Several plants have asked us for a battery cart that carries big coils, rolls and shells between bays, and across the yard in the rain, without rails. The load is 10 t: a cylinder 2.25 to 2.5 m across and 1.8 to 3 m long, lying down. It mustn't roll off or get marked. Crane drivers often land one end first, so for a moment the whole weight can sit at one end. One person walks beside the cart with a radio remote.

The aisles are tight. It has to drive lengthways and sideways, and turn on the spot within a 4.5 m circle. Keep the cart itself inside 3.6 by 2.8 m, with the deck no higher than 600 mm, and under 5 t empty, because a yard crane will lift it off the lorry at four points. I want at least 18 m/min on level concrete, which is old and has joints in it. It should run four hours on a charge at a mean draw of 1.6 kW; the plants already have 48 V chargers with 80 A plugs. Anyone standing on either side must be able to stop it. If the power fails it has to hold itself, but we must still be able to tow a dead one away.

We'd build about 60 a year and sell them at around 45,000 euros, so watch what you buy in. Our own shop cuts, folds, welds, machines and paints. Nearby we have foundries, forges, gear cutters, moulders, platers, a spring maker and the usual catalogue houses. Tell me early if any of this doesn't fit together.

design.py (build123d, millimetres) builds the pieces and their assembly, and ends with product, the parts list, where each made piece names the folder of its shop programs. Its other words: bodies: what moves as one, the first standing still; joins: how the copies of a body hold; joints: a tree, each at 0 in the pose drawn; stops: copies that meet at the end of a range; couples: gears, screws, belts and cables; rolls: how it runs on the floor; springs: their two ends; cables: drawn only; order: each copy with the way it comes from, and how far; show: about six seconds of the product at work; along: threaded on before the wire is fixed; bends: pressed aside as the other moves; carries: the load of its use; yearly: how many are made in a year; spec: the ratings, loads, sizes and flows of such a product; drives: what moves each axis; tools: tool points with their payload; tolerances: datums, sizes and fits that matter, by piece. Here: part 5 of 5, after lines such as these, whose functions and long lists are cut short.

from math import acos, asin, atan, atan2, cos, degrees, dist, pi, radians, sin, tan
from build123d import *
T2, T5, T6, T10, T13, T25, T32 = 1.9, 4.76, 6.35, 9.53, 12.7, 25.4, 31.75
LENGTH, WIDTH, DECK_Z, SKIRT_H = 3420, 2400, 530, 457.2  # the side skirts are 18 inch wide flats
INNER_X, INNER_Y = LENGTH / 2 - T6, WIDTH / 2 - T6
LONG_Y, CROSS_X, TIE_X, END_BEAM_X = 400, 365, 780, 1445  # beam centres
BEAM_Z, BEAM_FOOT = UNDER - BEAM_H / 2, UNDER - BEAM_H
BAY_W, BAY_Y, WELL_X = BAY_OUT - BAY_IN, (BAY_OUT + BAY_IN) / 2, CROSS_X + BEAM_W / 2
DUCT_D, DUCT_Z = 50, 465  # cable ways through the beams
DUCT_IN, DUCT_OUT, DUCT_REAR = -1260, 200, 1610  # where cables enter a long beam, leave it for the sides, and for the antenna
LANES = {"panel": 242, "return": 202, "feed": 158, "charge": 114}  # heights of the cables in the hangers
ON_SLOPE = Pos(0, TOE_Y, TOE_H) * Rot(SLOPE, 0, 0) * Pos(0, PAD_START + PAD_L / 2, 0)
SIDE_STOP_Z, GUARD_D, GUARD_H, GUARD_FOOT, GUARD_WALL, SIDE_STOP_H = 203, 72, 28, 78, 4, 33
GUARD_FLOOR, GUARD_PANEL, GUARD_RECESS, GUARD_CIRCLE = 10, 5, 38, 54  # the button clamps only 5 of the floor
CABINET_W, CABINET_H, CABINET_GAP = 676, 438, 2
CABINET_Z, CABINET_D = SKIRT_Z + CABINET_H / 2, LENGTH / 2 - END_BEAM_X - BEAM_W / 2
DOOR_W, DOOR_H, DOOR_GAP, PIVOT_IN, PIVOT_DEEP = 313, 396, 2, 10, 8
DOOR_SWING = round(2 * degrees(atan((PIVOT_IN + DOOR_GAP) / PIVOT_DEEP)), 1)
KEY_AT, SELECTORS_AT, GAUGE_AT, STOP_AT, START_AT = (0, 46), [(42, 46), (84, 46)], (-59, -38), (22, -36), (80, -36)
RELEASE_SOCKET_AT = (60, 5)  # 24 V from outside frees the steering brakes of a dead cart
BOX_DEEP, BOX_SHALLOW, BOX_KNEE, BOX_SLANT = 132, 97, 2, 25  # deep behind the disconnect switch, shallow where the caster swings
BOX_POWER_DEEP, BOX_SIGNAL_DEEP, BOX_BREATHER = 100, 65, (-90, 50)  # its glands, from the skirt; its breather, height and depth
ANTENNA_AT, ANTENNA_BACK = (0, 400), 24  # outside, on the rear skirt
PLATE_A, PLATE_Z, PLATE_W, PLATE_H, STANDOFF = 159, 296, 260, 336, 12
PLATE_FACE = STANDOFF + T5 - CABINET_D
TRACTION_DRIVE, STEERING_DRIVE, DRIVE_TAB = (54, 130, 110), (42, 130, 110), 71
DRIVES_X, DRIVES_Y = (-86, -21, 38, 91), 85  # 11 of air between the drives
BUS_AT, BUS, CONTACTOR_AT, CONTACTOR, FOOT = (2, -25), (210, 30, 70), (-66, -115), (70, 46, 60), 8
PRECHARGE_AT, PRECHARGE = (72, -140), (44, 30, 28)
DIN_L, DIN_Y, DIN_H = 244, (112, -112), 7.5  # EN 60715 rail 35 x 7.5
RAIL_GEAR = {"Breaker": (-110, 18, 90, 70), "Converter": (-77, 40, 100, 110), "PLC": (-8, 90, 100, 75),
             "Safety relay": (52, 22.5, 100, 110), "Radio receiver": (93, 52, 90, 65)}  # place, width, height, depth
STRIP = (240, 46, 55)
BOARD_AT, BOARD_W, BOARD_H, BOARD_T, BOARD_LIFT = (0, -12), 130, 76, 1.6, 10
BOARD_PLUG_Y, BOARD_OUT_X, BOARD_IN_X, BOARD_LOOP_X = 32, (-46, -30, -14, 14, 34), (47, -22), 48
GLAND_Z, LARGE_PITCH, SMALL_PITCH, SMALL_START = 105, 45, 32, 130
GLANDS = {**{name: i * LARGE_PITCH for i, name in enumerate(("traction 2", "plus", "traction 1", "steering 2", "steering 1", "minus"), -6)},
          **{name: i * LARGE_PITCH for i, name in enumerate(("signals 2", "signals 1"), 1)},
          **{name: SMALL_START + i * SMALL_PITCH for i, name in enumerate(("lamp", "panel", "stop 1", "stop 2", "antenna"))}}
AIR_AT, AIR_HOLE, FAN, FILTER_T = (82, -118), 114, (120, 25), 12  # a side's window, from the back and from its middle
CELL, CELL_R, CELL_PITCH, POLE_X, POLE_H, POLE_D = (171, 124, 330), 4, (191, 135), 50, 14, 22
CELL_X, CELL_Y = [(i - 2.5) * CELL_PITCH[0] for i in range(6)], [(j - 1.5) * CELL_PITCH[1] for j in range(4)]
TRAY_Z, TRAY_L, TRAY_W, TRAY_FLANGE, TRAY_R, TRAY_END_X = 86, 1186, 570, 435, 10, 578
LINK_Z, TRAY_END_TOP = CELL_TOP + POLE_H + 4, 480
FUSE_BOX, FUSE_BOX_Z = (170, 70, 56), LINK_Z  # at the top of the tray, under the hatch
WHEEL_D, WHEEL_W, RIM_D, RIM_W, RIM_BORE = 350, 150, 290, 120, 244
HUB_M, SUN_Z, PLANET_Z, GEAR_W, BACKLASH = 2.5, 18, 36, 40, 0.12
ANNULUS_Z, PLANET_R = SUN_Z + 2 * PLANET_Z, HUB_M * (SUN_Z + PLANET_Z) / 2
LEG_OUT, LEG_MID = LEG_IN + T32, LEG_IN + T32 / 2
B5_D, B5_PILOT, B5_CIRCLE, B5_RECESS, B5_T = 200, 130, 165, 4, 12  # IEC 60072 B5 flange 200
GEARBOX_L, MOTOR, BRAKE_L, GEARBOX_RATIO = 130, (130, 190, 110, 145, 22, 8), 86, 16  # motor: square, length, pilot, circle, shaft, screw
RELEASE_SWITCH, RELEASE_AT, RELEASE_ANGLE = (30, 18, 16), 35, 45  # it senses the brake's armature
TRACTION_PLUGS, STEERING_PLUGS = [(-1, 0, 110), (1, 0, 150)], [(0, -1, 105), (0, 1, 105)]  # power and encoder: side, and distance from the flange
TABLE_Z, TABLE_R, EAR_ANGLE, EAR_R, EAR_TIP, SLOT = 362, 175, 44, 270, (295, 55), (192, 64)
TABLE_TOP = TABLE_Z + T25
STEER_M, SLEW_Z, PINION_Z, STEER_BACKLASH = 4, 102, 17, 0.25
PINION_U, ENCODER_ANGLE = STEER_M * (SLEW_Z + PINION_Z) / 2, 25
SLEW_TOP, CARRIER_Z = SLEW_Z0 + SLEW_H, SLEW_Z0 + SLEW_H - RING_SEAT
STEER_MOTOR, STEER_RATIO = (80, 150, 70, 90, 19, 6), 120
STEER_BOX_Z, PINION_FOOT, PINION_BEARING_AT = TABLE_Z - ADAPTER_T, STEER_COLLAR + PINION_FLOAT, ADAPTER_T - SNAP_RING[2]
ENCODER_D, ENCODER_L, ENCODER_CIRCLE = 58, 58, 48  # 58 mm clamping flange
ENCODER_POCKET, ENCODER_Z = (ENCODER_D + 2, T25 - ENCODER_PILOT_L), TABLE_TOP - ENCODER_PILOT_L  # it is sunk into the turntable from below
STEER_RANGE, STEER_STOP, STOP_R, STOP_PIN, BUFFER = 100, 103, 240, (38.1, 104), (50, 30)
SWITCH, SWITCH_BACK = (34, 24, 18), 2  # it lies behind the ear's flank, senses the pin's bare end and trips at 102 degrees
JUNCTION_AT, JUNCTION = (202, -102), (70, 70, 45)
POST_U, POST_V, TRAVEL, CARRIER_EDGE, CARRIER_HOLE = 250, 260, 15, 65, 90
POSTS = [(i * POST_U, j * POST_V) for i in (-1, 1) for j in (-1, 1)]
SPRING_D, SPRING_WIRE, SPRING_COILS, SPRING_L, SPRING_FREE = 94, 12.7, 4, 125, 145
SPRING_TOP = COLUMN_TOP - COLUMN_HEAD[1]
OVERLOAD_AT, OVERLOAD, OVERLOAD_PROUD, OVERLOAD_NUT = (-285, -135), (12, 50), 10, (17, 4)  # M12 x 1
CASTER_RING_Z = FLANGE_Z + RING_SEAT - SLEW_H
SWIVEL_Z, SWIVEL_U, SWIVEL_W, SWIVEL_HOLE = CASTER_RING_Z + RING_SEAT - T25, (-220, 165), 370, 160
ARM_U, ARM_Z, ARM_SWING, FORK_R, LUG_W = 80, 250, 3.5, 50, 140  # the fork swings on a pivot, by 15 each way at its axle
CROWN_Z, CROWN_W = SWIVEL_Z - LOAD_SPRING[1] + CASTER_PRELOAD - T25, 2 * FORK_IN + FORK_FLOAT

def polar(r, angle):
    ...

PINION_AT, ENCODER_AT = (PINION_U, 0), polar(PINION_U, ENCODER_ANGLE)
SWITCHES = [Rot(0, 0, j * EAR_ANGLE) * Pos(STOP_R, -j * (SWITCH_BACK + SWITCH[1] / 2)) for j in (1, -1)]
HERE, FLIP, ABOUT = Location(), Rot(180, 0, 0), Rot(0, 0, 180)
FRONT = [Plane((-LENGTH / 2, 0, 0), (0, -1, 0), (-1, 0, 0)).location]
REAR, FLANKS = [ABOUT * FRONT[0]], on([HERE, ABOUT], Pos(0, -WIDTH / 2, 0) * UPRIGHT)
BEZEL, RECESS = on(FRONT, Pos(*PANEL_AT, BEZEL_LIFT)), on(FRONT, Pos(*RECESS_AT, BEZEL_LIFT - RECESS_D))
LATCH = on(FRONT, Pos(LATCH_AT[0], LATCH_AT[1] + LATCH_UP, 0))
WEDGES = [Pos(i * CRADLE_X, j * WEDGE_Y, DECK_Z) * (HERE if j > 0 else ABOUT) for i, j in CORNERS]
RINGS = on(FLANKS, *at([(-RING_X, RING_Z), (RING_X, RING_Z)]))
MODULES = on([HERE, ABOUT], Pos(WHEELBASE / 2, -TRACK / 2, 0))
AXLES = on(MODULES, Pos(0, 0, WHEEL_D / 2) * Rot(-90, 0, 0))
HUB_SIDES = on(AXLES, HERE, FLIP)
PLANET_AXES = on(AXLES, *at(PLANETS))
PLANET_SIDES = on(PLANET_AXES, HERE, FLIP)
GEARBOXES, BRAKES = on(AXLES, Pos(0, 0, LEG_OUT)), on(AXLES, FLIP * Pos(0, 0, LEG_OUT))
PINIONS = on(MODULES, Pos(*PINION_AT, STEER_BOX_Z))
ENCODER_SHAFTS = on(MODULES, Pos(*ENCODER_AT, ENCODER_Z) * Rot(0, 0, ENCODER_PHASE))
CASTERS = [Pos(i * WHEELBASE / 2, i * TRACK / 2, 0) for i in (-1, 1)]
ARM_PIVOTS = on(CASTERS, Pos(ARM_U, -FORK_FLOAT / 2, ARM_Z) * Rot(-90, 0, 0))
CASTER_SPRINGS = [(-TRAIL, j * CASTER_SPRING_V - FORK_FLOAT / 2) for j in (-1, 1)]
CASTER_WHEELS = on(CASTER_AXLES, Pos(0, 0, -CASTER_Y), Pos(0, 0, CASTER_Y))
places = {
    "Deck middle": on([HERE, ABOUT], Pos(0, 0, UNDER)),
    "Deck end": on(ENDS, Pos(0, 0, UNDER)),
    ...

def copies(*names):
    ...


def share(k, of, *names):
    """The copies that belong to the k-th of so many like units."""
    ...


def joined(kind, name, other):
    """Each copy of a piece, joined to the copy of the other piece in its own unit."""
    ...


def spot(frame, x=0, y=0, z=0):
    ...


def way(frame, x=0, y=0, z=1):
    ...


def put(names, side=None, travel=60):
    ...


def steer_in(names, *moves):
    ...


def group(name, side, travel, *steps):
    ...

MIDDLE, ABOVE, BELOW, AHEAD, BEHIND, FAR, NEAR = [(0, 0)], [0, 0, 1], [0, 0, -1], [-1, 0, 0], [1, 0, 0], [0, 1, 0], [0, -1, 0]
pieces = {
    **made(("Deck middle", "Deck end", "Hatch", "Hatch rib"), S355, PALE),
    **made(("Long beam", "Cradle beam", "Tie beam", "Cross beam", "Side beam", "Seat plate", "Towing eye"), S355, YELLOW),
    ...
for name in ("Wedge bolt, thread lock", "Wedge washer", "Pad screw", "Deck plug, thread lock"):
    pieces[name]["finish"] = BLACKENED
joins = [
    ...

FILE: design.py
    *([bush, f"{leg}-{k}", "press"] for k in (1, 2) for bush, leg in zip(share(k, 2, "Pivot bush"), ("Nut leg", "Head leg"))),
    *joined("press", "Caster tyre", "Caster core"), *joined("press", "Caster bearing cup", "Caster core"), *joined("press", "Caster seal", "Caster core"),
]

bodies = {"frame": ["Deck middle-1"], "left door": ["Left door-1", "Door lip-1", "Door gasket-1"],
          "right door": [*copies("Right door", "Latch body", "Latch screw, thread lock"), "Door gasket-2"],
          "latch": copies("Latch handle", "Latch cam", "Cam screw, thread lock")}
joints, stops, couples, springs, bends, drives = [], [], [], [], [], []


def hinge(name, parent, frame, parts, **more):
    bodies[name] = parts
    joints.append({"name": name, "type": "hinge", "on": parent, "moves": name, "at": spot(frame), "axis": way(frame), **more})


hinge("right door", "frame", places["Hinge pin"][1], bodies["right door"], range=[0, DOOR_SWING], after={"latch": 90}, holds_by=["Latch cam-1", "Seal frame-1"])
hinge("left door", "frame", places["Hinge pin"][0] * FLIP, bodies["left door"], range=[0, DOOR_SWING], after={"latch": 90, "right door": 90},
      holds_by=["Door lip-1", "Right door-1"])
hinge("latch", "right door", LATCH[0], bodies["latch"], range=[0, 90], holds_by=["Latch handle-1", "Latch body-1"])
for side, gasket in zip(("left", "right"), copies("Door gasket")):
    stops += [{"joint": f"{side} door", "at": 0, "between": [gasket, "Seal frame-1"]},
              {"joint": f"{side} door", "at": DOOR_SWING, "between": [f"{side.title()} door-1", "Cabinet frame-1"]}]
for n, ring in enumerate(places["Lifting ring"], 1):
    hinge(f"ring {n}", "frame", ring * Rot(0, -90, 0), [f"Lifting ring-{n}"], slack=True)

for k, module in enumerate(MODULES, 1):
    own = lambda *names: share(k, 2, *names)
    axle, carrier, steering, wheel = AXLES[k - 1], f"carrier {k}", f"steering {k}", f"drive wheel {k}"
    bodies[carrier] = own("Spring carrier", "Carrier grommet", "Stop pin", "Stop buffer", "Spring cup", "Cup floor", "Guide sleeve", "Guide bush",
                          "Slewing ring outer", "Outer ring screw", "Overload switch", "Overload switch nut") + share(k, 4, "Load spring")
    joints.append({"name": f"suspension {k}", "type": "slide", "on": "frame", "moves": carrier, "at": spot(module, *POSTS[0], CARRIER_Z), "axis": ABOVE,
                   "range": [-TRAVEL, TRAVEL]})
    stops += [{"joint": f"suspension {k}", "at": end, "between": [own("Guide sleeve")[0], own(name)[0]]}
              for end, name in ((-TRAVEL, "Column nut, thread lock"), (TRAVEL, "Guide column"))]
    springs += [{"copy": name, "from": [carrier, spot(module, *post, SPRING_TOP - SPRING_L)], "to": ["frame", spot(module, *post, SPRING_TOP)]}
                for name, post in zip(own("Suspension spring"), POSTS)]
    bends += [[name, f"Deck end-{3 - k}"] for name in share(k, 4, "Load spring")]
    hinge(steering, carrier, module * Pos(0, 0, TABLE_TOP), own(
        "Turntable", "Slewing ring inner", "Inner ring screw", "Bracket leg", "Leg screw, thread lock", "Leg dowel", "Trunnion screw, thread lock",
        "Planet carrier", "Carrier pillar", "Pillar screw, thread lock", "Planet pin", "Planet shim", "Planet spacer", "Planet bearing inner",
        "Sun bearing outer", "Wheel bearing inner", "Tyre guard", "Guard screw, thread lock", "Traction gearbox",
        "Flange screw", "Traction motor", "Traction motor screw", "Wheel brake", "Brake release switch", "Pinion bearing outer", "Gearbox adapter",
        "Steering gearbox", "Steering gearbox screw", "Steering motor", "Steering motor screw", "Steering encoder", "Encoder screw", "Limit switch",
        "Junction box", "Sensor screw"), range=[-STEER_RANGE, STEER_RANGE])
    hinge(f"pinion {k}", steering, PINIONS[k - 1], own("Steering pinion", "Steering gearbox output", "Pinion bearing inner", "Pinion washer", "Pinion screw, thread lock"))
    hinge(f"steering rotor {k}", steering, PINIONS[k - 1] * Pos(0, 0, -GEARBOX_L), own("Steering motor shaft", "Steering motor key", "Steering gearbox input"))
    hinge(f"encoder {k}", steering, ENCODER_SHAFTS[k - 1], own("Encoder gear", "Steering encoder shaft", "Encoder set screw, thread lock"))
    hinge(wheel, steering, module * Pos(0, 0, WHEEL_D / 2) * Rot(-90, 0, 0), own(
        "Wheel core", "Drive tyre", "Hub cover", "Cover O-ring", "Hub seal", "Cover screw, thread lock", "Grease plug, thread lock", "Wheel bearing outer"))
    hinge(f"sun {k}", steering, axle, own("Sun shaft", "Sun bearing inner", "Sun key", "Traction gearbox output", "Wheel brake hub"))
    hinge(f"traction rotor {k}", steering, GEARBOXES[k - 1] * Pos(0, 0, GEARBOX_L), own("Traction motor shaft", "Traction motor key", "Traction gearbox input"))
    for n in range(3 * k - 2, 3 * k + 1):
        hinge(f"planet {n}", steering, PLANET_AXES[n - 1], share(n, 6, "Planet", "Planet bearing outer"))
        couples.append({"follows": f"planet {n}", "drive": wheel, "ratio": ANNULUS_Z / PLANET_Z, "between": [f"Planet-{n}", f"Wheel core-{k}"]})
    couples += [
        {"follows": f"sun {k}", "drive": f"planet {3 * k}", "ratio": -PLANET_Z / SUN_Z, "between": [f"Sun shaft-{k}", f"Planet-{3 * k}"]},
        {"follows": f"traction rotor {k}", "drive": f"sun {k}", "ratio": GEARBOX_RATIO, "between": own("Traction gearbox input", "Traction gearbox output"), "unit": True},
        {"follows": f"pinion {k}", "drive": steering, "ratio": SLEW_Z / PINION_Z, "between": own("Steering pinion", "Slewing ring outer")},
        {"follows": f"encoder {k}", "drive": steering, "ratio": SLEW_Z / PINION_Z, "between": own("Encoder gear", "Slewing ring outer")},
        {"follows": f"steering rotor {k}", "drive": f"pinion {k}", "ratio": STEER_RATIO, "between": own("Steering gearbox input", "Steering gearbox output"), "unit": True}]
    # 9.5 N m x 80 x 0.9 at the wheel, and 2.4 N m x 720 x 0.7 at the ring; the gearboxes bound the peaks
    drives += [{"joint": wheel, "by": own("Traction motor", "Traction motor shaft"), "rated": 680, "peak": 1300, "speed": 110, "brake": True},
               {"joint": steering, "by": own("Steering motor", "Steering motor shaft"), "rated": 1200, "peak": 2300, "speed": 20, "brake": True}]
    swivel, fork = f"swivel {k}", f"fork {k}"
    hinge(swivel, "frame", CASTERS[k - 1] * Pos(0, 0, CASTER_RING_Z), own(
        "Swivel plate", "Swivel ring inner", "Swivel plate screw", "Pivot lug", "Pivot shim", "Pivot pin", "Pin holder", "Pin holder screw, thread lock"))
    hinge(fork, swivel, ARM_PIVOTS[k - 1], own("Fork crown", "Nut leg", "Head leg", "Pivot bush", "Caster axle", "Axle nut, thread lock", "Wheel collar",
                                               "Bearing spacer", "Caster bearing cone") + share(k + 2, 4, "Load spring"), range=[-ARM_SWING, ARM_SWING])
    stops += [{"joint": fork, "at": end, "between": own("Nut leg", "Swivel plate")} for end in (-ARM_SWING, ARM_SWING)]
    springs += [{"copy": name, "from": [fork, spot(CASTERS[k - 1], *point, CROWN_Z + T25)], "to": [swivel, spot(CASTERS[k - 1], *point, SWIVEL_Z)]}
                for name, point in zip(share(k + 2, 4, "Load spring"), CASTER_SPRINGS)]
    for n in (2 * k - 1, 2 * k):
        hinge(f"caster wheel {n}", fork, CASTER_WHEELS[n - 1], share(n, 4, "Caster core", "Caster tyre", "Caster bearing cup", "Caster seal"))


def chassis_steps():
    """The frame is welded on its deck plates."""
    steps = [put("Deck middle-1"), put("Deck end-1", AHEAD), put("Deck end-2", BEHIND), put("Deck middle-2", BELOW),
             *(put(copies(name), BELOW, 300) for name in ("Long beam", "Cradle beam", "Tie beam", "Cross beam", "Seat plate", "Side beam")),
             *group("front skirt", AHEAD, 160, put("Front skirt-1"), put("Panel box-1", BEHIND), put("Panel box end-1", BELOW), put("Panel box end-2", ABOVE)),
             put("Rear skirt-1", BEHIND), *(put(f"Side skirt-{k}", way(flank)) for k, flank in enumerate(FLANKS, 1)),
             put(copies("Skirt gusset", "Cable hanger"), BELOW, 250), put("Towing eye-1", AHEAD), put("Towing eye-2", BEHIND)]
    steps += [put([f"Ring keeper-{n}", f"Lifting ring-{n}"], way(ring)) for n, ring in enumerate(RINGS, 1)]
    return steps + [put(f"{name}-{n}", way(mouth), 30) for name in ("Beam grommet", "Well grommet", "Hanger grommet") for n, mouth in enumerate(places[name], 1)]


def module_steps(k):
    """A drive module is built from the middle of its wheel outward, and goes into its well from below."""
    own = lambda *names: share(k, 2, *names)
    side = lambda n, *names: share(n, 4, *names)
    near, far = 2 * k - 1, 2 * k
    out = {n: way(HUB_SIDES[n - 1]) for n in (near, far)}
    keyed = way(MODULES[k - 1], 1, 0, 0)
    steps = [put(f"Planet carrier-{far}"), put(own("Planet pin"), out[near], 100), put(own("Carrier pillar"), out[near]),
             put(side(far, "Pillar screw, thread lock"), out[far]),
             put(side(far, "Sun bearing inner", "Sun bearing outer"), out[near], 110), put(own("Planet shim")[1::2], out[near], 100)]
    for n in range(3 * k - 2, 3 * k + 1):
        first, second = (put(share(m, 12, "Planet bearing inner", "Planet bearing outer"), way(PLANET_SIDES[m - 1]), 30) for m in (2 * n - 1, 2 * n))
        steps += group(f"planet {n}", out[near], 100, put(f"Planet-{n}"), first, put(f"Planet spacer-{n}", out[far], 40), second)
    steps += [put(own("Planet shim")[::2], out[near]), put(own("Sun shaft"), out[near], 220), put(side(near, "Sun bearing inner", "Sun bearing outer"), out[near], 150),
              put(f"Planet carrier-{near}", out[near], 150), put(side(near, "Pillar screw, thread lock"), out[near]),
              *group(f"rim {k}", out[near], 250, put(own("Wheel core")), put(own("Drive tyre"), out[near], 150))]
    for n in (near, far):
        steps += [*group(f"cover {n}", out[n], 130, put(f"Hub cover-{n}"), put(side(n, "Wheel bearing inner", "Wheel bearing outer"), out[near + far - n], 40),
                         put(f"Hub seal-{n}", out[n], 20), put(f"Cover O-ring-{n}", out[near + far - n], 20)),
                  put(side(n, "Cover screw, thread lock", "Grease plug, thread lock"), out[n]), put(f"Bracket leg-{n}", out[n], 100),
                  put(side(n, "Trunnion screw, thread lock"), out[n], 100)]
    steps += [*group(f"table {k}", ABOVE, 60, put(own("Turntable")), put(own("Leg dowel"), BELOW, 30),
                     put(own("Tyre guard"), BELOW), put(own("Guard screw, thread lock"), BELOW)),
              put(own("Leg screw, thread lock"), BELOW, 280), *(steer_in(f"Sun key-{n}", (keyed, 10), (out[n], 120)) for n in (near, far)),
              put(own("Traction gearbox", "Traction gearbox output", "Traction gearbox input"), out[near], 80), put(side(near, "Flange screw"), out[near], 160),
              *group(f"traction motor {k}", out[near], 60, put(own("Traction motor", "Traction motor shaft")), put(own("Traction motor key"), keyed, 80)),
              put(own("Traction motor screw"), out[near], 220),
              put(own("Wheel brake", "Wheel brake hub", "Brake release switch"), out[far], 80), put(side(far, "Flange screw"), out[far], 120),
              *group(f"pinion {k}", BELOW, 90, put(own("Steering pinion")), put(own("Pinion bearing inner", "Pinion bearing outer"), BELOW, 40)),
              put(own("Gearbox adapter"), BELOW, 20),
              *group(f"steering gearmotor {k}", BELOW, 70, put(own("Steering gearbox", "Steering gearbox output", "Steering gearbox input")),
                     *group(f"steering motor {k}", BELOW, 60, put(own("Steering motor", "Steering motor shaft")), put(own("Steering motor key"), keyed, 60)),
                     put(own("Steering motor screw"), BELOW, 170)),
              put(own("Steering gearbox screw"), ABOVE), put(own("Pinion washer"), ABOVE, 40), put(own("Pinion screw, thread lock"), ABOVE),
              put(own("Steering encoder", "Steering encoder shaft"), BELOW, 70), put(own("Limit switch", "Junction box"), BELOW, 30), put(own("Encoder screw", "Sensor screw"), ABOVE),
              put(own("Encoder gear"), ABOVE, 40), put(own("Encoder set screw, thread lock"), way(ENCODER_SHAFTS[k - 1], 1, 0, 0), 40),
              put(own("Slewing ring inner", "Slewing ring outer"), ABOVE, 70), put(own("Inner ring screw"), ABOVE, 70)]
    cups = [step for n in range(4 * k - 3, 4 * k + 1) for step in group(
        f"cup {n}", BELOW, 130, put(f"Cup floor-{n}"), put(f"Guide sleeve-{n}", ABOVE, 30), put(f"Spring cup-{n}", ABOVE, 140))]
    steps += [*group(f"carrier {k}", ABOVE, 130, put(own("Spring carrier")), put(own("Stop pin"), BELOW), *cups,
                     put(own("Guide bush")[::2], BELOW, 40), put(own("Guide bush")[1::2], ABOVE, 40),
                     put(own("Stop buffer"), BELOW, 70), put(own("Carrier grommet"), ABOVE, 40), put(own("Overload switch"), BELOW),
                     *(put(nut, side, 20) for nut, side in zip(own("Overload switch nut"), (ABOVE, BELOW)))),
              put(own("Outer ring screw"), ABOVE, 70), put(share(k, 4, "Load spring"), ABOVE, 40), put(own("Suspension spring"), ABOVE, 140),
              put(own("Guide column"), ABOVE, 230), put(own("Column nut, thread lock"), BELOW, 25),
              put(own("Levelling ring")[::2], ABOVE, 20), put(own("Levelling ring")[1::2], ABOVE, 20)]
    return [*group(f"module {k}", BELOW, 480, *steps), put(own("Column screw, thread lock"), BELOW, 250)]


def caster_steps(k):
    """The fork gets its wheels and springs, is pinned under the swivel, and the whole caster goes into its well from below."""
    own = lambda *names: share(k, 2, *names)
    left, right = FAR, NEAR
    fork = [put(own("Fork crown")), put(own("Nut leg"), left), put(own("Head leg"), right),
            *(put(bush, side, 30) for bush, side in zip(own("Pivot bush"), (left, right))), put(share(k + 2, 4, "Load spring"), ABOVE, 70)]
    for n in (2 * k - 1, 2 * k):
        sides = [put(share(m, 8, *names), out, 40) for m, out in ((2 * n - 1, left), (2 * n, right))
                 for names in (("Caster bearing cone", "Caster bearing cup"), ("Caster seal",), ("Wheel collar",))]
        fork += group(f"caster wheel {n}", BELOW, 220, put(f"Caster core-{n}"), put(f"Caster tyre-{n}", left, 110), sides[0],
                      put(f"Bearing spacer-{n}", right, 80), *sides[1:])
    fork += [put(own("Caster axle"), right, 310), put(own("Axle nut, thread lock"), left, 30)]
    return [*group(f"caster {k}", BELOW, 480, put(own("Caster flange")), put(own("Swivel ring inner", "Swivel ring outer"), BELOW), put(own("Swivel ring screw"), BELOW, 80),
                   *group(f"swivel {k}", BELOW, 30, put(own("Swivel plate")), put(own("Pivot lug"), BELOW)), put(own("Swivel plate screw"), BELOW),
                   *group(f"fork {k}", BELOW, 200, *fork), put(own("Pivot shim"), BELOW, 100), put(own("Pivot pin"), right, 370),
                   steer_in(own("Pin holder"), (ABOVE, 12), (right, 40)), put(own("Pin holder screw, thread lock"), right, 40)),
            put(own("Caster screw, thread lock"), BELOW, 80)]


def wedge_steps(n):
    own = lambda *names: share(n, 4, *names)
    normal = way(WEDGES[n - 1] * ON_SLOPE)
    return [*group(f"wedge {n}", ABOVE, 60, put(own("Wedge base")), put(own("Wedge rib"), ABOVE), put(own("Wedge saddle"), normal), *(
        put(cheek, way(WEDGES[n - 1], i, 0, 0)) for cheek, i in zip(own("Wedge cheek"), (-1, 1))), put(own("Wedge back"), way(WEDGES[n - 1], 0, 1, 0)),
        put(own("Pad"), normal), *(put(own(name), normal) for name in ("Pad sleeve", "Pad screw")), put(own("Eye bolt"), ABOVE)),
        put(own("Wedge washer"), ABOVE, 20), put(own("Wedge bolt, thread lock"), ABOVE, 70)]


def hang(name, *steps):
    """A door goes up onto its upper pin with its foot held out, and is swung in."""
    top = [PIVOT_DEEP - LENGTH / 2, 0, CABINET_Z + DOOR_H / 2]
    return [{"group": name, "steps": list(steps)}, {**steer_in("@" + name, (BELOW, 8), (AHEAD, 60)), "turn": {"at": top, "axis": FAR, "angle": 4}}]


def electrical_steps():
    front, rear = (lambda *names, travel=60: put(copies(*names), AHEAD, travel)), (lambda *names, travel=60: put(copies(*names), BEHIND, travel))
    return [
        *group("cabinet", AHEAD, 300, put("Cabinet shell-1"), put("Cabinet side-1", FAR), put("Cabinet side-2", NEAR), front("Seal frame"), front("Door rail"),
               front("Cabinet frame"), put(share(2, 2, "Hinge pin"), BELOW, 30), rear("Plate standoff"), rear("Large gland", "Small gland"),
               steer_in(copies("Large gland nut", "Small gland nut"), (AHEAD, 30), (ABOVE, 60), (AHEAD, 200)),
               *(put(share(k, 2, "Filter standoff"), side, 20) for k, side in ((1, FAR), (2, NEAR))),
               *(steer_in(piece, (NEAR, 100), (BELOW, 60), (AHEAD, 200))
                 for piece in ("Air filter-1", "Cabinet fan-1", copies("Fan screw, nylon patch"))),
               *(steer_in(piece, (FAR, 100), (ABOVE, 60), (AHEAD, 200)) for piece in ("Air filter-2", copies("Filter screw, nylon patch")))),
        front("Cabinet screw, thread lock"),
        *group("power plate", AHEAD, 220, put("Power plate-1"), front("Traction drive", "Steering drive", "Distribution block", "Main contactor", "Precharge unit"),
               front("Switchgear screw, thread lock", travel=130)),
        *group("control plate", AHEAD, 220, put("Control plate-1"), rear("Board standoff"), front("Mounting rail"), front("Rail screw, thread lock"), front("Brake board"),
               front("Board screw, thread lock"), front(*RAIL_GEAR, "Terminal strip")),
        front("Plate screw, thread lock", travel=130),
        put(copies("Door shim"), BELOW, 20),
        *hang("left door", put("Left door-1"), rear("Door lip"), put("Door gasket-1", BEHIND)),
        # The latch stands open while the right leaf is hung
        *hang("right door", put("Right door-1"), front("Latch body", "Latch handle"), rear("Latch screw, thread lock"), put("Door gasket-2", BEHIND),
              rear("Latch cam"), rear("Cam screw, thread lock")),
        front("Door washer"), put(share(1, 2, "Hinge pin"), BELOW, 30),
        # The glands' nuts go into the back box through the skirt's window
        put(copies("Box power gland")[:2] + copies("Box signal gland"), FAR, 15), put("Box power gland-3", BEHIND, 15), put("Breather-1", NEAR, 15),
        steer_in(copies("Box power gland nut")[:2] + copies("Box signal gland nut"), (NEAR, 150), (ABOVE, 30), (AHEAD, 150)),
        steer_in("Box power gland nut-3", (AHEAD, 20), (NEAR, 150), (AHEAD, 150)), steer_in("Breather nut-1", (FAR, 100), (ABOVE, 30), (AHEAD, 150)),
        *group("panel", AHEAD, 160, put("Panel bezel-1"), rear("Panel recess"), rear("Bezel gasket"), front("Charging socket", travel=80), rear("Disconnect switch"),
               front("Disconnect screw, thread lock"), front("Disconnect knob"),
               front("Key switch", "Selector switch", "Emergency stop button", "Start button", "Release socket", "Battery gauge", travel=100), rear("Button nut", "Gauge nut")),
        front("Bezel screw, thread lock"), front("Warning lamp", "Lamp lens"), rear("Lamp nut", travel=40),
        *group("holder", AHEAD, 60, put("Remote holder-1"), front("Holder nut", travel=15)), rear("Holder screw", travel=30),
        rear("Antenna"), front("Antenna nut", travel=30),
        *(step for k, flank in enumerate(FLANKS, 1) for out, back in [(way(flank), way(flank, 0, 0, -1))] for step in (
            *group(f"side stop {k}", out, 60, put(f"Stop guard-{k}"), put(f"Side stop button-{k}", out, 100), put(f"Side stop nut-{k}", back),
                   put(f"Stop O-ring-{2 * k - 1}", back)),
            *group(f"stop cover {k}", back, 60, put(f"Stop cover-{k}"), put(f"Stop O-ring-{2 * k}", out), put(f"Stop gland-{k}", back)),
            put(share(k, 2, "Stop guard screw, thread lock"), back, 100)))]


def battery_steps():
    """The cart is turned upright and set on trestles first, so that the cells never stand on their heads."""
    return [
        *group("battery", BELOW, 420, put("Battery tray-1"), put("Cell grid-1", ABOVE, 200), put(copies("Tray end"), ABOVE, 200), put(copies("Lead grommet"), AHEAD),
               put("Cell packing-1", ABOVE, 400), *(put(share(row, 4, "Battery cell"), ABOVE, 350) for row in range(1, 5)), put(copies("Cell clamp", "Pole cap"), ABOVE),
               put(copies("Tie rod"), ABOVE, 380), put(share(1, 2, "Tie rod nut"), BELOW, 20), put(share(2, 2, "Tie rod nut"), ABOVE, 30),
               put("Fuse box-1", AHEAD), put(copies("Fuse box screw, thread lock"), AHEAD)),
        put(copies("Tray screw, thread lock"), BELOW), *group("hatch", ABOVE, 80, put("Hatch-1"), put(copies("Hatch rib"), BELOW)),
        put(copies("Hatch screw, thread lock"), ABOVE)]


# The frame lies on its deck while it is welded and while the running gear goes in; the ways in are those of the upright cart
order = [*chassis_steps(), *electrical_steps(), *module_steps(1), *module_steps(2), *caster_steps(1), *caster_steps(2), *battery_steps(),
         *(s for n in range(1, 5) for s in wedge_steps(n)), put(copies("Deck plug, thread lock"), ABOVE, 20)]


def cable(d, corners, finish="black rubber", beyond=()):
    """A cable along (body, point) corners, each rounded to a radius of 3.3 diameters. It lies free from the last of them to the first of those beyond."""
    through = []
    for run in filter(None, (corners, beyond)):
        points = [Vector(point) for _, point in run]
        ways = [(b - a).normalized() for a, b in zip(points, points[1:])]
        through.append((run[0][0], points[0], ways[0]))
        for (body, _), corner, a, b in zip(run[1:], points[1:], ways, ways[1:]):
            back = 3.3 * d * tan(radians(a.get_angle(b)) / 2)
            through += [(body, corner - a * back, a), (body, corner + b * back, b)]
        through.append((run[-1][0], points[-1], ways[-1]))
    return {"d": d, "finish": finish, "through": [[body, list(point), list(heading)] for body, point, heading in through]}


def fixed(*points, frame=HERE, body="frame"):
    return [(body, spot(frame, *point)) for point in points]


def inside(*points):
    """Points in the cabinet: across, height, and distance from the mounting plates."""
    return fixed(*points, frame=FRONT[0] * Pos(0, 0, PLATE_FACE))


def out_of(gland, a, h, deep, to_x):
    """Down from a terminal in the cabinet, and back through a gland."""
    return inside((a, h, deep), (GLANDS[gland], GLAND_Z, deep)) + fixed((to_x, -GLANDS[gland], GLAND_Z))


def into_beam(gland, a, h, deep, side, offset, to_x):
    """From the cabinet up into a long beam, and along it; offset is its place in the bundle. Those for the far beam rise behind the others."""
    y, (dx, dy, dz) = -GLANDS[gland], offset
    x, z, round_about = DUCT_IN + dx, DUCT_Z + dz, side > 0 and y < 250
    rise = x + (100 + 2 * dx) * round_about
    return out_of(gland, a, h, deep, rise) + fixed((rise, y, z), *([(rise, 200 + dx, z), (x, 280 + dx, z)] if round_about else []),
                                                   (x, side * LONG_Y + dy, z), (to_x, side * LONG_Y + dy, z))


DRIVE_FOOT, BUS_Z, STRIP_Z, GEAR_Z = PLATE_Z + DRIVES_Y - TRACTION_DRIVE[1] / 2, PLATE_Z + BUS_AT[1], PLATE_Z + DIN_Y[1], PLATE_Z + DIN_Y[0]
STRIP_FOOT, STRIP_TOP, CONTACTOR_Z, BOARD_Z = STRIP_Z - STRIP[1] / 2, STRIP_Z + STRIP[1] / 2, PLATE_Z + CONTACTOR_AT[1], PLATE_Z + BOARD_AT[1]
DRIVES_A, CONTACTOR_A, BUS_FOOT = [x - PLATE_A for x in DRIVES_X], CONTACTOR_AT[0] - PLATE_A, BUS_Z - BUS[1] / 2
GEAR = {name: (PLATE_A + x, GEAR_Z - h / 2, GEAR_Z + h / 2) for name, (x, _, h, _) in RAIL_GEAR.items()}  # across, foot, top
ORANGE, SIGNAL, PLUS, MINUS = "#e8731a rubber", "grey rubber", "#c0281e rubber", "black rubber"

def module_cables(k):
    """Three cables, rated for 360 degrees of twist a metre, go through the long beam and the cross beam, where they are tied. From there
    they lie loose over the carrier and down the steering axis to the tyre guard: 860 of free length, which twists by 120 degrees a metre.
    The overload switch's lead, of the same rating, lies with them from the carrier's edge."""
    module, side = MODULES[k - 1], 2 * k - 3
    borne = lambda *points: fixed(*points, frame=module, body=f"steering {k}")

    def trunk(gland, a, h, deep, s, v):
        x, y, z = -side * (DUCT_OUT + s), side * (BAY_Y - v), DUCT_Z + s
        return into_beam(f"{gland} {k}", a, h, deep, side, (s, side * s, s), x) + fixed(
            (x, y, z), (-side * (WELL_X + 14), y, z), *(spot(module, -POST_U - back, 1.5 * v, DUCT_Z + up) for back, up in ((200, 28), (75, 22))))

    axle, motor_at, plug_z, top = WHEEL_D / 2, LEG_OUT + GEARBOX_L, STEER_BOX_Z - GEARBOX_L - STEERING_PLUGS[0][2], TABLE_TOP + 32
    plug_u, plug_v, box_z, (bu, bv) = MOTOR[0] / 2 + 15, STEER_MOTOR[0] / 2 + 15, TABLE_Z - JUNCTION[2], JUNCTION_AT
    power_v, encoder_v = (motor_at + z for _, _, z in TRACTION_PLUGS)
    (su, sv), switch_z = tuple(SWITCHES[0].position)[:2], TABLE_Z - SWITCH[2]
    (ru, rise), release_v, (ou, ov) = polar(B5_D / 2 + RELEASE_SWITCH[2], RELEASE_ANGLE), -LEG_OUT - RELEASE_AT, OVERLOAD_AT
    overload = fixed((ou, ov, CARRIER_Z + T25 + OVERLOAD_PROUD - OVERLOAD[1]), (ou, ov, 408), (ou, -40, 408), (-345, -40, 408), (-345, -40, 482), (-310, -36, 484),
                     frame=module, body=f"carrier {k}")
    return [
        cable(14, trunk("traction", DRIVES_A[2 - k], DRIVE_FOOT, 95, -8.8, 0), ORANGE, borne(
            (-12.5, 0, top), (-12.5, 0, 388), (-165, 0, 307), (-165, 110, 299), (-165, 170, axle), (-165, power_v, axle), (-plug_u, power_v, axle))),
        cable(10, trunk("steering", DRIVES_A[4 - k], DRIVE_FOOT, 95, 8.8, 9), ORANGE, borne(
            (12.5, 8, top), (12.5, 8, 389), (152, 14, 314), (152, 142, 305), (PINION_U, 142, 300), (PINION_U, 142, plug_z), (PINION_U, plug_v, plug_z))),
        cable(12, trunk("signals", GLANDS[f"signals {k}"], STRIP_FOOT, 36, 0.6, -10), SIGNAL, borne(
            (1, -8, top), (1, -8, 394), (148, -14, 315), (148, bv - 22, 305), (148, bv - 22, 222), (bu + 26, bv - 22, 222), (bu + 26, bv - 22, box_z))),
        cable(6, borne((bu - 2, bv, box_z), (bu - 2, bv, axle), (bu - 40, -160, axle), (B5_D / 2, -160, axle)), SIGNAL),
        cable(6, borne((bu + 22, bv, box_z), (PINION_U, bv, plug_z), (PINION_U, -plug_v, plug_z)), SIGNAL),
        cable(6, borne((bu + 22, bv + 22, box_z), (bu + 22, bv + 22, 276), (172, -45, 276), (172, 60, 276), (*ENCODER_AT, 272), (*ENCODER_AT, ENCODER_Z - ENCODER_L)), SIGNAL),
        cable(6, borne((bu - 2, bv + 22, box_z), (bu - 2, bv + 22, 264), (170, -45, 264), (170, 110, 264), (130, encoder_v, axle), (plug_u, encoder_v, axle)), SIGNAL),
        cable(5, borne((bu - 24, bv + 22, box_z), (bu - 24, bv + 22, 284), (161, -40, 284), (161, 110, 284), (su, sv, 284), (su, sv, switch_z)), SIGNAL),
        cable(5, borne((bu - 24, bv - 22, box_z), (bu - 24, bv - 22, 292), (su, -sv - 4, 292), (su, -sv - 4, switch_z)), SIGNAL),
        cable(4, borne((bu - 2, bv - 22, box_z), (bu - 2, bv - 22, axle + rise + 18), (160, release_v, axle + rise + 18), (ru + 18, release_v, axle + rise + 18),
                       (ru, release_v, axle + rise)), SIGNAL),
        cable(4, overload, SIGNAL, borne((2, 0.5, top), (2, 0.5, 390), (165, 0, 306), (165, -75, 296), (bu - 24, bv, 296), (bu - 24, bv, box_z)))]


def power_cables():
    top, end, box_x, box_z, lane = LINK_Z, CELL_X[0] - POLE_X, -TRAY_END_X - T6 - 44, FUSE_BOX_Z - FUSE_BOX[1] / 2, -LONG_Y
    links = [((a + POLE_X, y, top), (b - POLE_X, y, top)) for y in CELL_Y for a, b in zip(CELL_X, CELL_X[1:])]
    links += [((side * end, a, top), (side * end, b, top)) for side, a, b in zip((-1, 1, -1), CELL_Y, CELL_Y[1:])]
    (_, dy, dz), (sx, sy, sz) = spot(places["Disconnect switch"][0], 0, -35), spot(places["Charging socket"][0], 0, 0, -60)
    dx, behind_box = BOX_POWER_DEEP - INNER_X, BOX_DEEP - INNER_X + 76
    feed, back, charge, plus_y, minus_y, under = LANES["feed"], LANES["return"], LANES["charge"], -GLANDS["plus"], -GLANDS["minus"], BEAM_FOOT - 10
    link_a = CONTACTOR_A + CONTACTOR[0] / 2
    return [
        *(cable(12, fixed(*link)) for link in links),
        *(cable(12, fixed((end, y, FUSE_BOX_Z), (box_x, y, FUSE_BOX_Z), (box_x, j * FUSE_BOX[0] / 2, FUSE_BOX_Z)), colour)
          for j, y, colour in ((-1, CELL_Y[0], PLUS), (1, CELL_Y[-1], MINUS))),
        cable(12, fixed((box_x, -minus_y, box_z), (box_x, -minus_y, under), (-1000, -minus_y, under), (-1000, lane, feed), (dx, lane, feed),
                        (dx, dy - 15, feed), (dx, dy - 15, dz)), PLUS),
        cable(12, out_of("plus", CONTACTOR_A, CONTACTOR_Z - CONTACTOR[1] / 2, 42, -1445)
              + fixed((-1445, plus_y, back), (-1445, lane, back), (dx, lane, back), (dx, dy + 15, back), (dx, dy + 15, dz)), PLUS),
        cable(12, out_of("minus", BUS_AT[0] - PLATE_A + BUS[0] / 2 - 10, BUS_FOOT, 42, -1430)
              + fixed((-1340, minus_y, under), (box_x, minus_y, under), (box_x, minus_y, box_z)), MINUS),
        cable(14, fixed((sx, sy, sz), (behind_box, sy, sz), (behind_box, lane, charge), (-1050, lane, charge), (-1050, 0, under), (box_x, 0, under), (box_x, 0, box_z))),
        cable(12, inside((link_a, CONTACTOR_Z, 42), (link_a + 70, CONTACTOR_Z, 42), (link_a + 70, BUS_FOOT, 42)), PLUS),
        *(cable(7, inside((a + i * 12, BUS_Z, BUS[2]), (a + i * 12, BUS_Z, 96), (a + i * 12, DRIVE_FOOT, 96)), colour)
          for a in DRIVES_A for i, colour in ((-1, PLUS), (1, MINUS)))]


def control_cables():
    drive_top, drives_a, strip_a = DRIVE_FOOT + TRACTION_DRIVE[1], DRIVES_A[::-1], PLATE_A - STRIP[0] / 2
    bus_end, board, over = BUS_AT[0] - PLATE_A + BUS[0] / 2, BOARD_LIFT - T5 + BOARD_T + 4, drive_top + 36
    hoop = lambda a, b, h0, h1, deep: inside((a, h0, deep), (a, over, deep), (b, over, deep), (b, h1, deep))
    behind_panel = lambda *points: fixed(*((a, h, -40) for a, h in points), frame=RECESS[0])
    side_of = lambda at, toward, r=9.5: tuple(Vector(at) + (Vector(toward) - Vector(at)).normalized() * r)[:2]
    buttons, key_foot = [STOP_AT, START_AT, *reversed(SELECTORS_AT), KEY_AT], (KEY_AT[0], GAUGE_AT[1])
    lamp, pilot, antenna = (spot(places[name][0], *point) for name, point in (
        ("Warning lamp", (0, 0, -30)), ("Charging socket", (0, 20, -60)), ("Antenna", (0, 0, -ANTENNA_BACK))))
    breaker, radio, stop_y, panel_z, lamp_z = GEAR["Breaker"], GEAR["Radio receiver"], WIDTH / 2 + GUARD_FLOOR - 48, LANES["panel"], LANES["return"]
    (_, panel_y, stop_z), panel_x = spot(places["Emergency stop button"][0], 0, 9.5), BOX_SIGNAL_DEEP - INNER_X
    contactor_top, fan_a, fan_top = CONTACTOR_Z + CONTACTOR[1] / 2, T2 + FILTER_T + FAN[1] / 2 - CABINET_W / 2, CABINET_Z - AIR_AT[1] + FAN[0] / 2
    pre_a, pre_z = PRECHARGE_AT[0] - PLATE_A, PLATE_Z + PRECHARGE_AT[1]
    pre_top = pre_z + PRECHARGE[1] / 2
    (supply_a, inputs_a), plug_z, (converter_a, converter_foot, _) = (PLATE_A + x for x in BOARD_IN_X), BOARD_Z + BOARD_PLUG_Y, GEAR["Converter"]
    supply_z = (plug_z + converter_foot) / 2
    from_strip = lambda gland: (gland, GLANDS[gland], STRIP_FOOT, 30)
    return [
        cable(6, inside((CONTACTOR_A + 20, contactor_top, 54), (CONTACTOR_A + 20, 236, 54), (-8, 236, 54), (-8, 320, 54),
                        (breaker[0] - 4, 320, 46), (breaker[0] - 4, breaker[1], 46)), PLUS),
        cable(6, inside((bus_end, BUS_Z, 39), (15, BUS_Z, 39), (15, STRIP_Z + 16, 39), (strip_a, STRIP_Z + 16, 39)), MINUS),
        *(cable(5, inside((a + 4, STRIP_TOP, 38), (a + 4, foot, 38)), SIGNAL) for a, foot, _ in GEAR.values()),
        *(cable(4, inside((PLATE_A + x, BOARD_Z - BOARD_PLUG_Y, board), (PLATE_A + x, STRIP_TOP, board)), SIGNAL) for x in (*BOARD_OUT_X, BOARD_LOOP_X)),
        cable(5, inside((supply_a, plug_z, board), (supply_a, supply_z, board), (converter_a, supply_z, 26), (converter_a, converter_foot, 26)), SIGNAL),
        cable(5, inside((inputs_a, plug_z, board), (inputs_a, GEAR["PLC"][1], board)), SIGNAL),
        cable(5, hoop(GEAR["PLC"][0], drives_a[0], GEAR["PLC"][2], drive_top, 45), SIGNAL),
        cable(5, hoop(GEAR["Safety relay"][0], drives_a[0], GEAR["Safety relay"][2], drive_top, 60), SIGNAL),
        *(cable(5, hoop(a - 6, b + 6, drive_top, drive_top, 80), SIGNAL) for a, b in zip(drives_a, drives_a[1:])),
        # Each motor's encoder, from the terminal strip to its drive
        *(cable(5, inside((strip_a, STRIP_Z + 4, deep), (0, STRIP_Z + 4, deep), (0, over, deep), (a, over, deep), (a, drive_top, deep)), SIGNAL)
          for a, deep in zip(drives_a, (12, 18, 24, 30))),
        # The fan
        cable(4, inside((strip_a, STRIP_Z + 4, 6), (0, STRIP_Z + 4, 6), (0, over + 6, 6), (fan_a, over + 6, 10), (fan_a, fan_top, 10)), SIGNAL),
        # The contactor's coil and mirror contact; the precharge unit's coil, and its two leads across the contactor
        cable(5, inside((strip_a, STRIP_Z - 6, 8), (-30, STRIP_Z - 6, 8), (-60, STRIP_Z + 8, 8), (CONTACTOR_A + CONTACTOR[0] / 2, STRIP_Z + 8, 12)), SIGNAL),
        cable(4, inside((strip_a, STRIP_Z - 16, 16), (0, STRIP_Z - 16, 16), (-30, pre_z, 16), (pre_a + PRECHARGE[0] / 2, pre_z, 16)), SIGNAL),
        cable(4, inside((pre_a - PRECHARGE[0] / 2, pre_z + 8, 20), (CONTACTOR_A + CONTACTOR[0] / 2, pre_z + 8, 20)), PLUS),
        cable(4, inside((pre_a, pre_top, 20), (pre_a, BUS_FOOT, 20)), PLUS),
        cable(5, inside((radio[0] + 16, radio[1], 44), (radio[0] + 16, radio[1] - 30, 44), (radio[0] + 16, radio[1] - 90, 62))
              + into_beam("antenna", GLANDS["antenna"], STRIP_FOOT, 62, 1, (-11, -11, 11), DUCT_REAR)
              + fixed((DUCT_REAR, 250, DUCT_Z + 11), (DUCT_REAR, *antenna[1:]), antenna)),
        cable(8, out_of(*from_strip("panel"), -1462) + fixed((-1462, -GLANDS["panel"], panel_z), (-1462, -LONG_Y, panel_z), (panel_x, -LONG_Y, panel_z),
                                                             (panel_x, panel_y, panel_z), (panel_x, panel_y, stop_z)), SIGNAL),
        *(cable(4, behind_panel(side_of(a, b), side_of(b, a)), SIGNAL) for a, b in zip(buttons, buttons[1:])),
        cable(4, behind_panel(side_of(KEY_AT, key_foot), key_foot, side_of(GAUGE_AT, key_foot, 24.5)), SIGNAL),
        cable(4, behind_panel(side_of(STOP_AT, RELEASE_SOCKET_AT), side_of(RELEASE_SOCKET_AT, STOP_AT)), SIGNAL),
        cable(4, fixed(pilot, (pilot[0] + 20, *pilot[1:]), (pilot[0] + 20, *spot(places["Battery gauge"][0], -24.5)[1:])), SIGNAL),
        cable(6, out_of(*from_strip("lamp"), -1472) + fixed((-1472, -GLANDS["lamp"], lamp_z), (-1472, LONG_Y, lamp_z), (-1640, LONG_Y, lamp_z),
                                                            (-1640, *lamp[1:]), lamp), SIGNAL),
        *(cable(6, into_beam(*from_strip(f"stop {k}"), j, (12, -25 * j, -11), j * DUCT_OUT - 12)
                + fixed(*((j * DUCT_OUT - 12, j * 1060, z) for z in (DUCT_Z - 11, SIDE_STOP_Z)), (0, j * 1060, SIDE_STOP_Z), (0, j * stop_y, SIDE_STOP_Z)), SIGNAL)
          for k, j in ((1, -1), (2, 1)))]


# 48 V, 200 A: 24 cells in series (every second row turned round), fuse-switch, disconnect, main contactor, fused distribution block, in 35 mm2.
#   Both poles are wired, and neither is joined to the frame. The charging socket goes to the fuse-switch by 2 x 10 mm2, fused at 63 A.
#   Each traction motor (40 A, 100 A peak) hangs on its drive by 4 x 6 mm2, each steering motor (20 A, 60 A peak) by 4 x 2.5 mm2.
#   The precharge unit bridges the contactor with 10 ohms (4.8 A); the PLC lets the contactor close when the drives report 44 V.
# 48 V, 10 A: from the contactor's battery side, so that the controls wake before it closes: breaker and converter, and back by the terminal strip
#   to the distribution block's minus. The key's first contact feeds the converter's enable input and the battery gauge, and the PLC reads its second.
#   A relay contact of the PLC bridges the first, and keeps the controls alive for up to 10 s after key-off.
# 24 V, 10 A: converter, terminal strip, PLC, radio receiver, safety relay, encoders, limit and overload switches, and the fan, which runs with the key.
#   The converter also feeds the brake board, so the warning lamp and the two steering brakes (0.5 A each) work while the safety relay is open.
# 24 V, 6 A: through the safety relay to the coils of contactor and precharge unit, and, by the terminal strip and the board's loop terminal, to the
#   two wheel brakes (2.5 A each). The PLC sets the board's five outputs. Each clamps at 36 V, so the brakes fall in at once.
# Signals: one multicore to each module's junction box carries both motor encoders, the absolute encoder (CANopen), the limit and overload
#   switches (PLC inputs), the brakes and the release switch to the terminal strip; four screened cables take the motor encoders on to their drives.
#   CANopen and safe torque off run from the PLC and the safety relay along the four drives. A coaxial cable joins receiver and antenna.
# Stop: the panel's button, both side buttons and the receiver's stop output lie in series on both channels of the safety relay,
#   which drops the contactor, takes the drives' torque off and lets the wheel brakes fall in; the PLC then drops the steering brakes.
#   The start button resets it through the contactor's mirror contact, so a welded contactor blocks the reset.
# Towing: both wheel brakes' release switches lie in the same reset loop, and the PLC reads them. A lever left latched keeps the drives off and
#   sounds the buzzer. The PLC steers both wheels straight before it lets the contactor drop at key-off, and after a fault it lets the steering
#   brakes off while the start button is held, so that the wheels can be barred round. On a dead cart the panel's release socket takes 24 V, 1 A
#   from a loose battery to these two brakes, by the panel's cable and the terminal strip; diodes keep it from the board and all else.
# Overload: a cradle is rated for half of the 10 t. If either overload switch opens on the standing cart and stays open for 2 s, the PLC blocks travel
#   and steering and sounds the buzzer; so a load set down in one cradle alone, up to 70 kN on a wheel, only ever stands on the tyres and never rolls
#   on them. One that opens under way has met a twist in the floor: the buzzer sounds, and the cart may creep 1 m either way until it closes.
#   The charging socket's pilot contact goes to the PLC, which blocks travel while a charger is plugged in.
cables = [*module_cables(1), *module_cables(2), *power_cables(), *control_cables()]

product = {
    "name": "Trackless battery transfer cart for coils, 10 t",
    "yearly": 60,
    "pieces": pieces,
    "bodies": bodies,
    "joins": joins,
    "joints": joints,
    "stops": stops,
    "couples": couples,
    "springs": springs,
    "bends": bends,
    "drives": drives,
    "cables": cables,
    "tolerances": {"together": [["Turntable", "Bracket leg"]]},
    "order": order,
    "rolls": {"along": [1, 0, 0],
              "wheels": [*([f"drive wheel {k}", f"Drive tyre-{k}"] for k in (1, 2)), *([f"caster wheel {n}", f"Caster tyre-{n}"] for n in range(1, 5))]},
    "tools": [{"on": "Hatch-1", "at": [0, 0, DECK_Z], "payload_kg": 10000}],
    "carries": [{"on": copies("Pad"), "newtons": 98100}],
    "show": [{"move": {"roll": 900}, "seconds": 1.6},
             *({"move": {f"{joint} {k}": angle for joint in ("steering", "swivel") for k in (1, 2)}, "seconds": seconds}
               for angle, seconds in ((90, 1), (-90, 1.4), (0, 0.8))),
             {"move": {"roll": 1800}, "seconds": 1.6}],
    "spec": {"grams": 4600000, "volts": 48, "watts": 1600, "run_hours": 4, "use": "vehicle, outdoor",
             "loads": [{"joint": "steering 1", "newton_metres": 1200}, {"joint": "drive wheel 1", "newton_metres": 680}]},
}
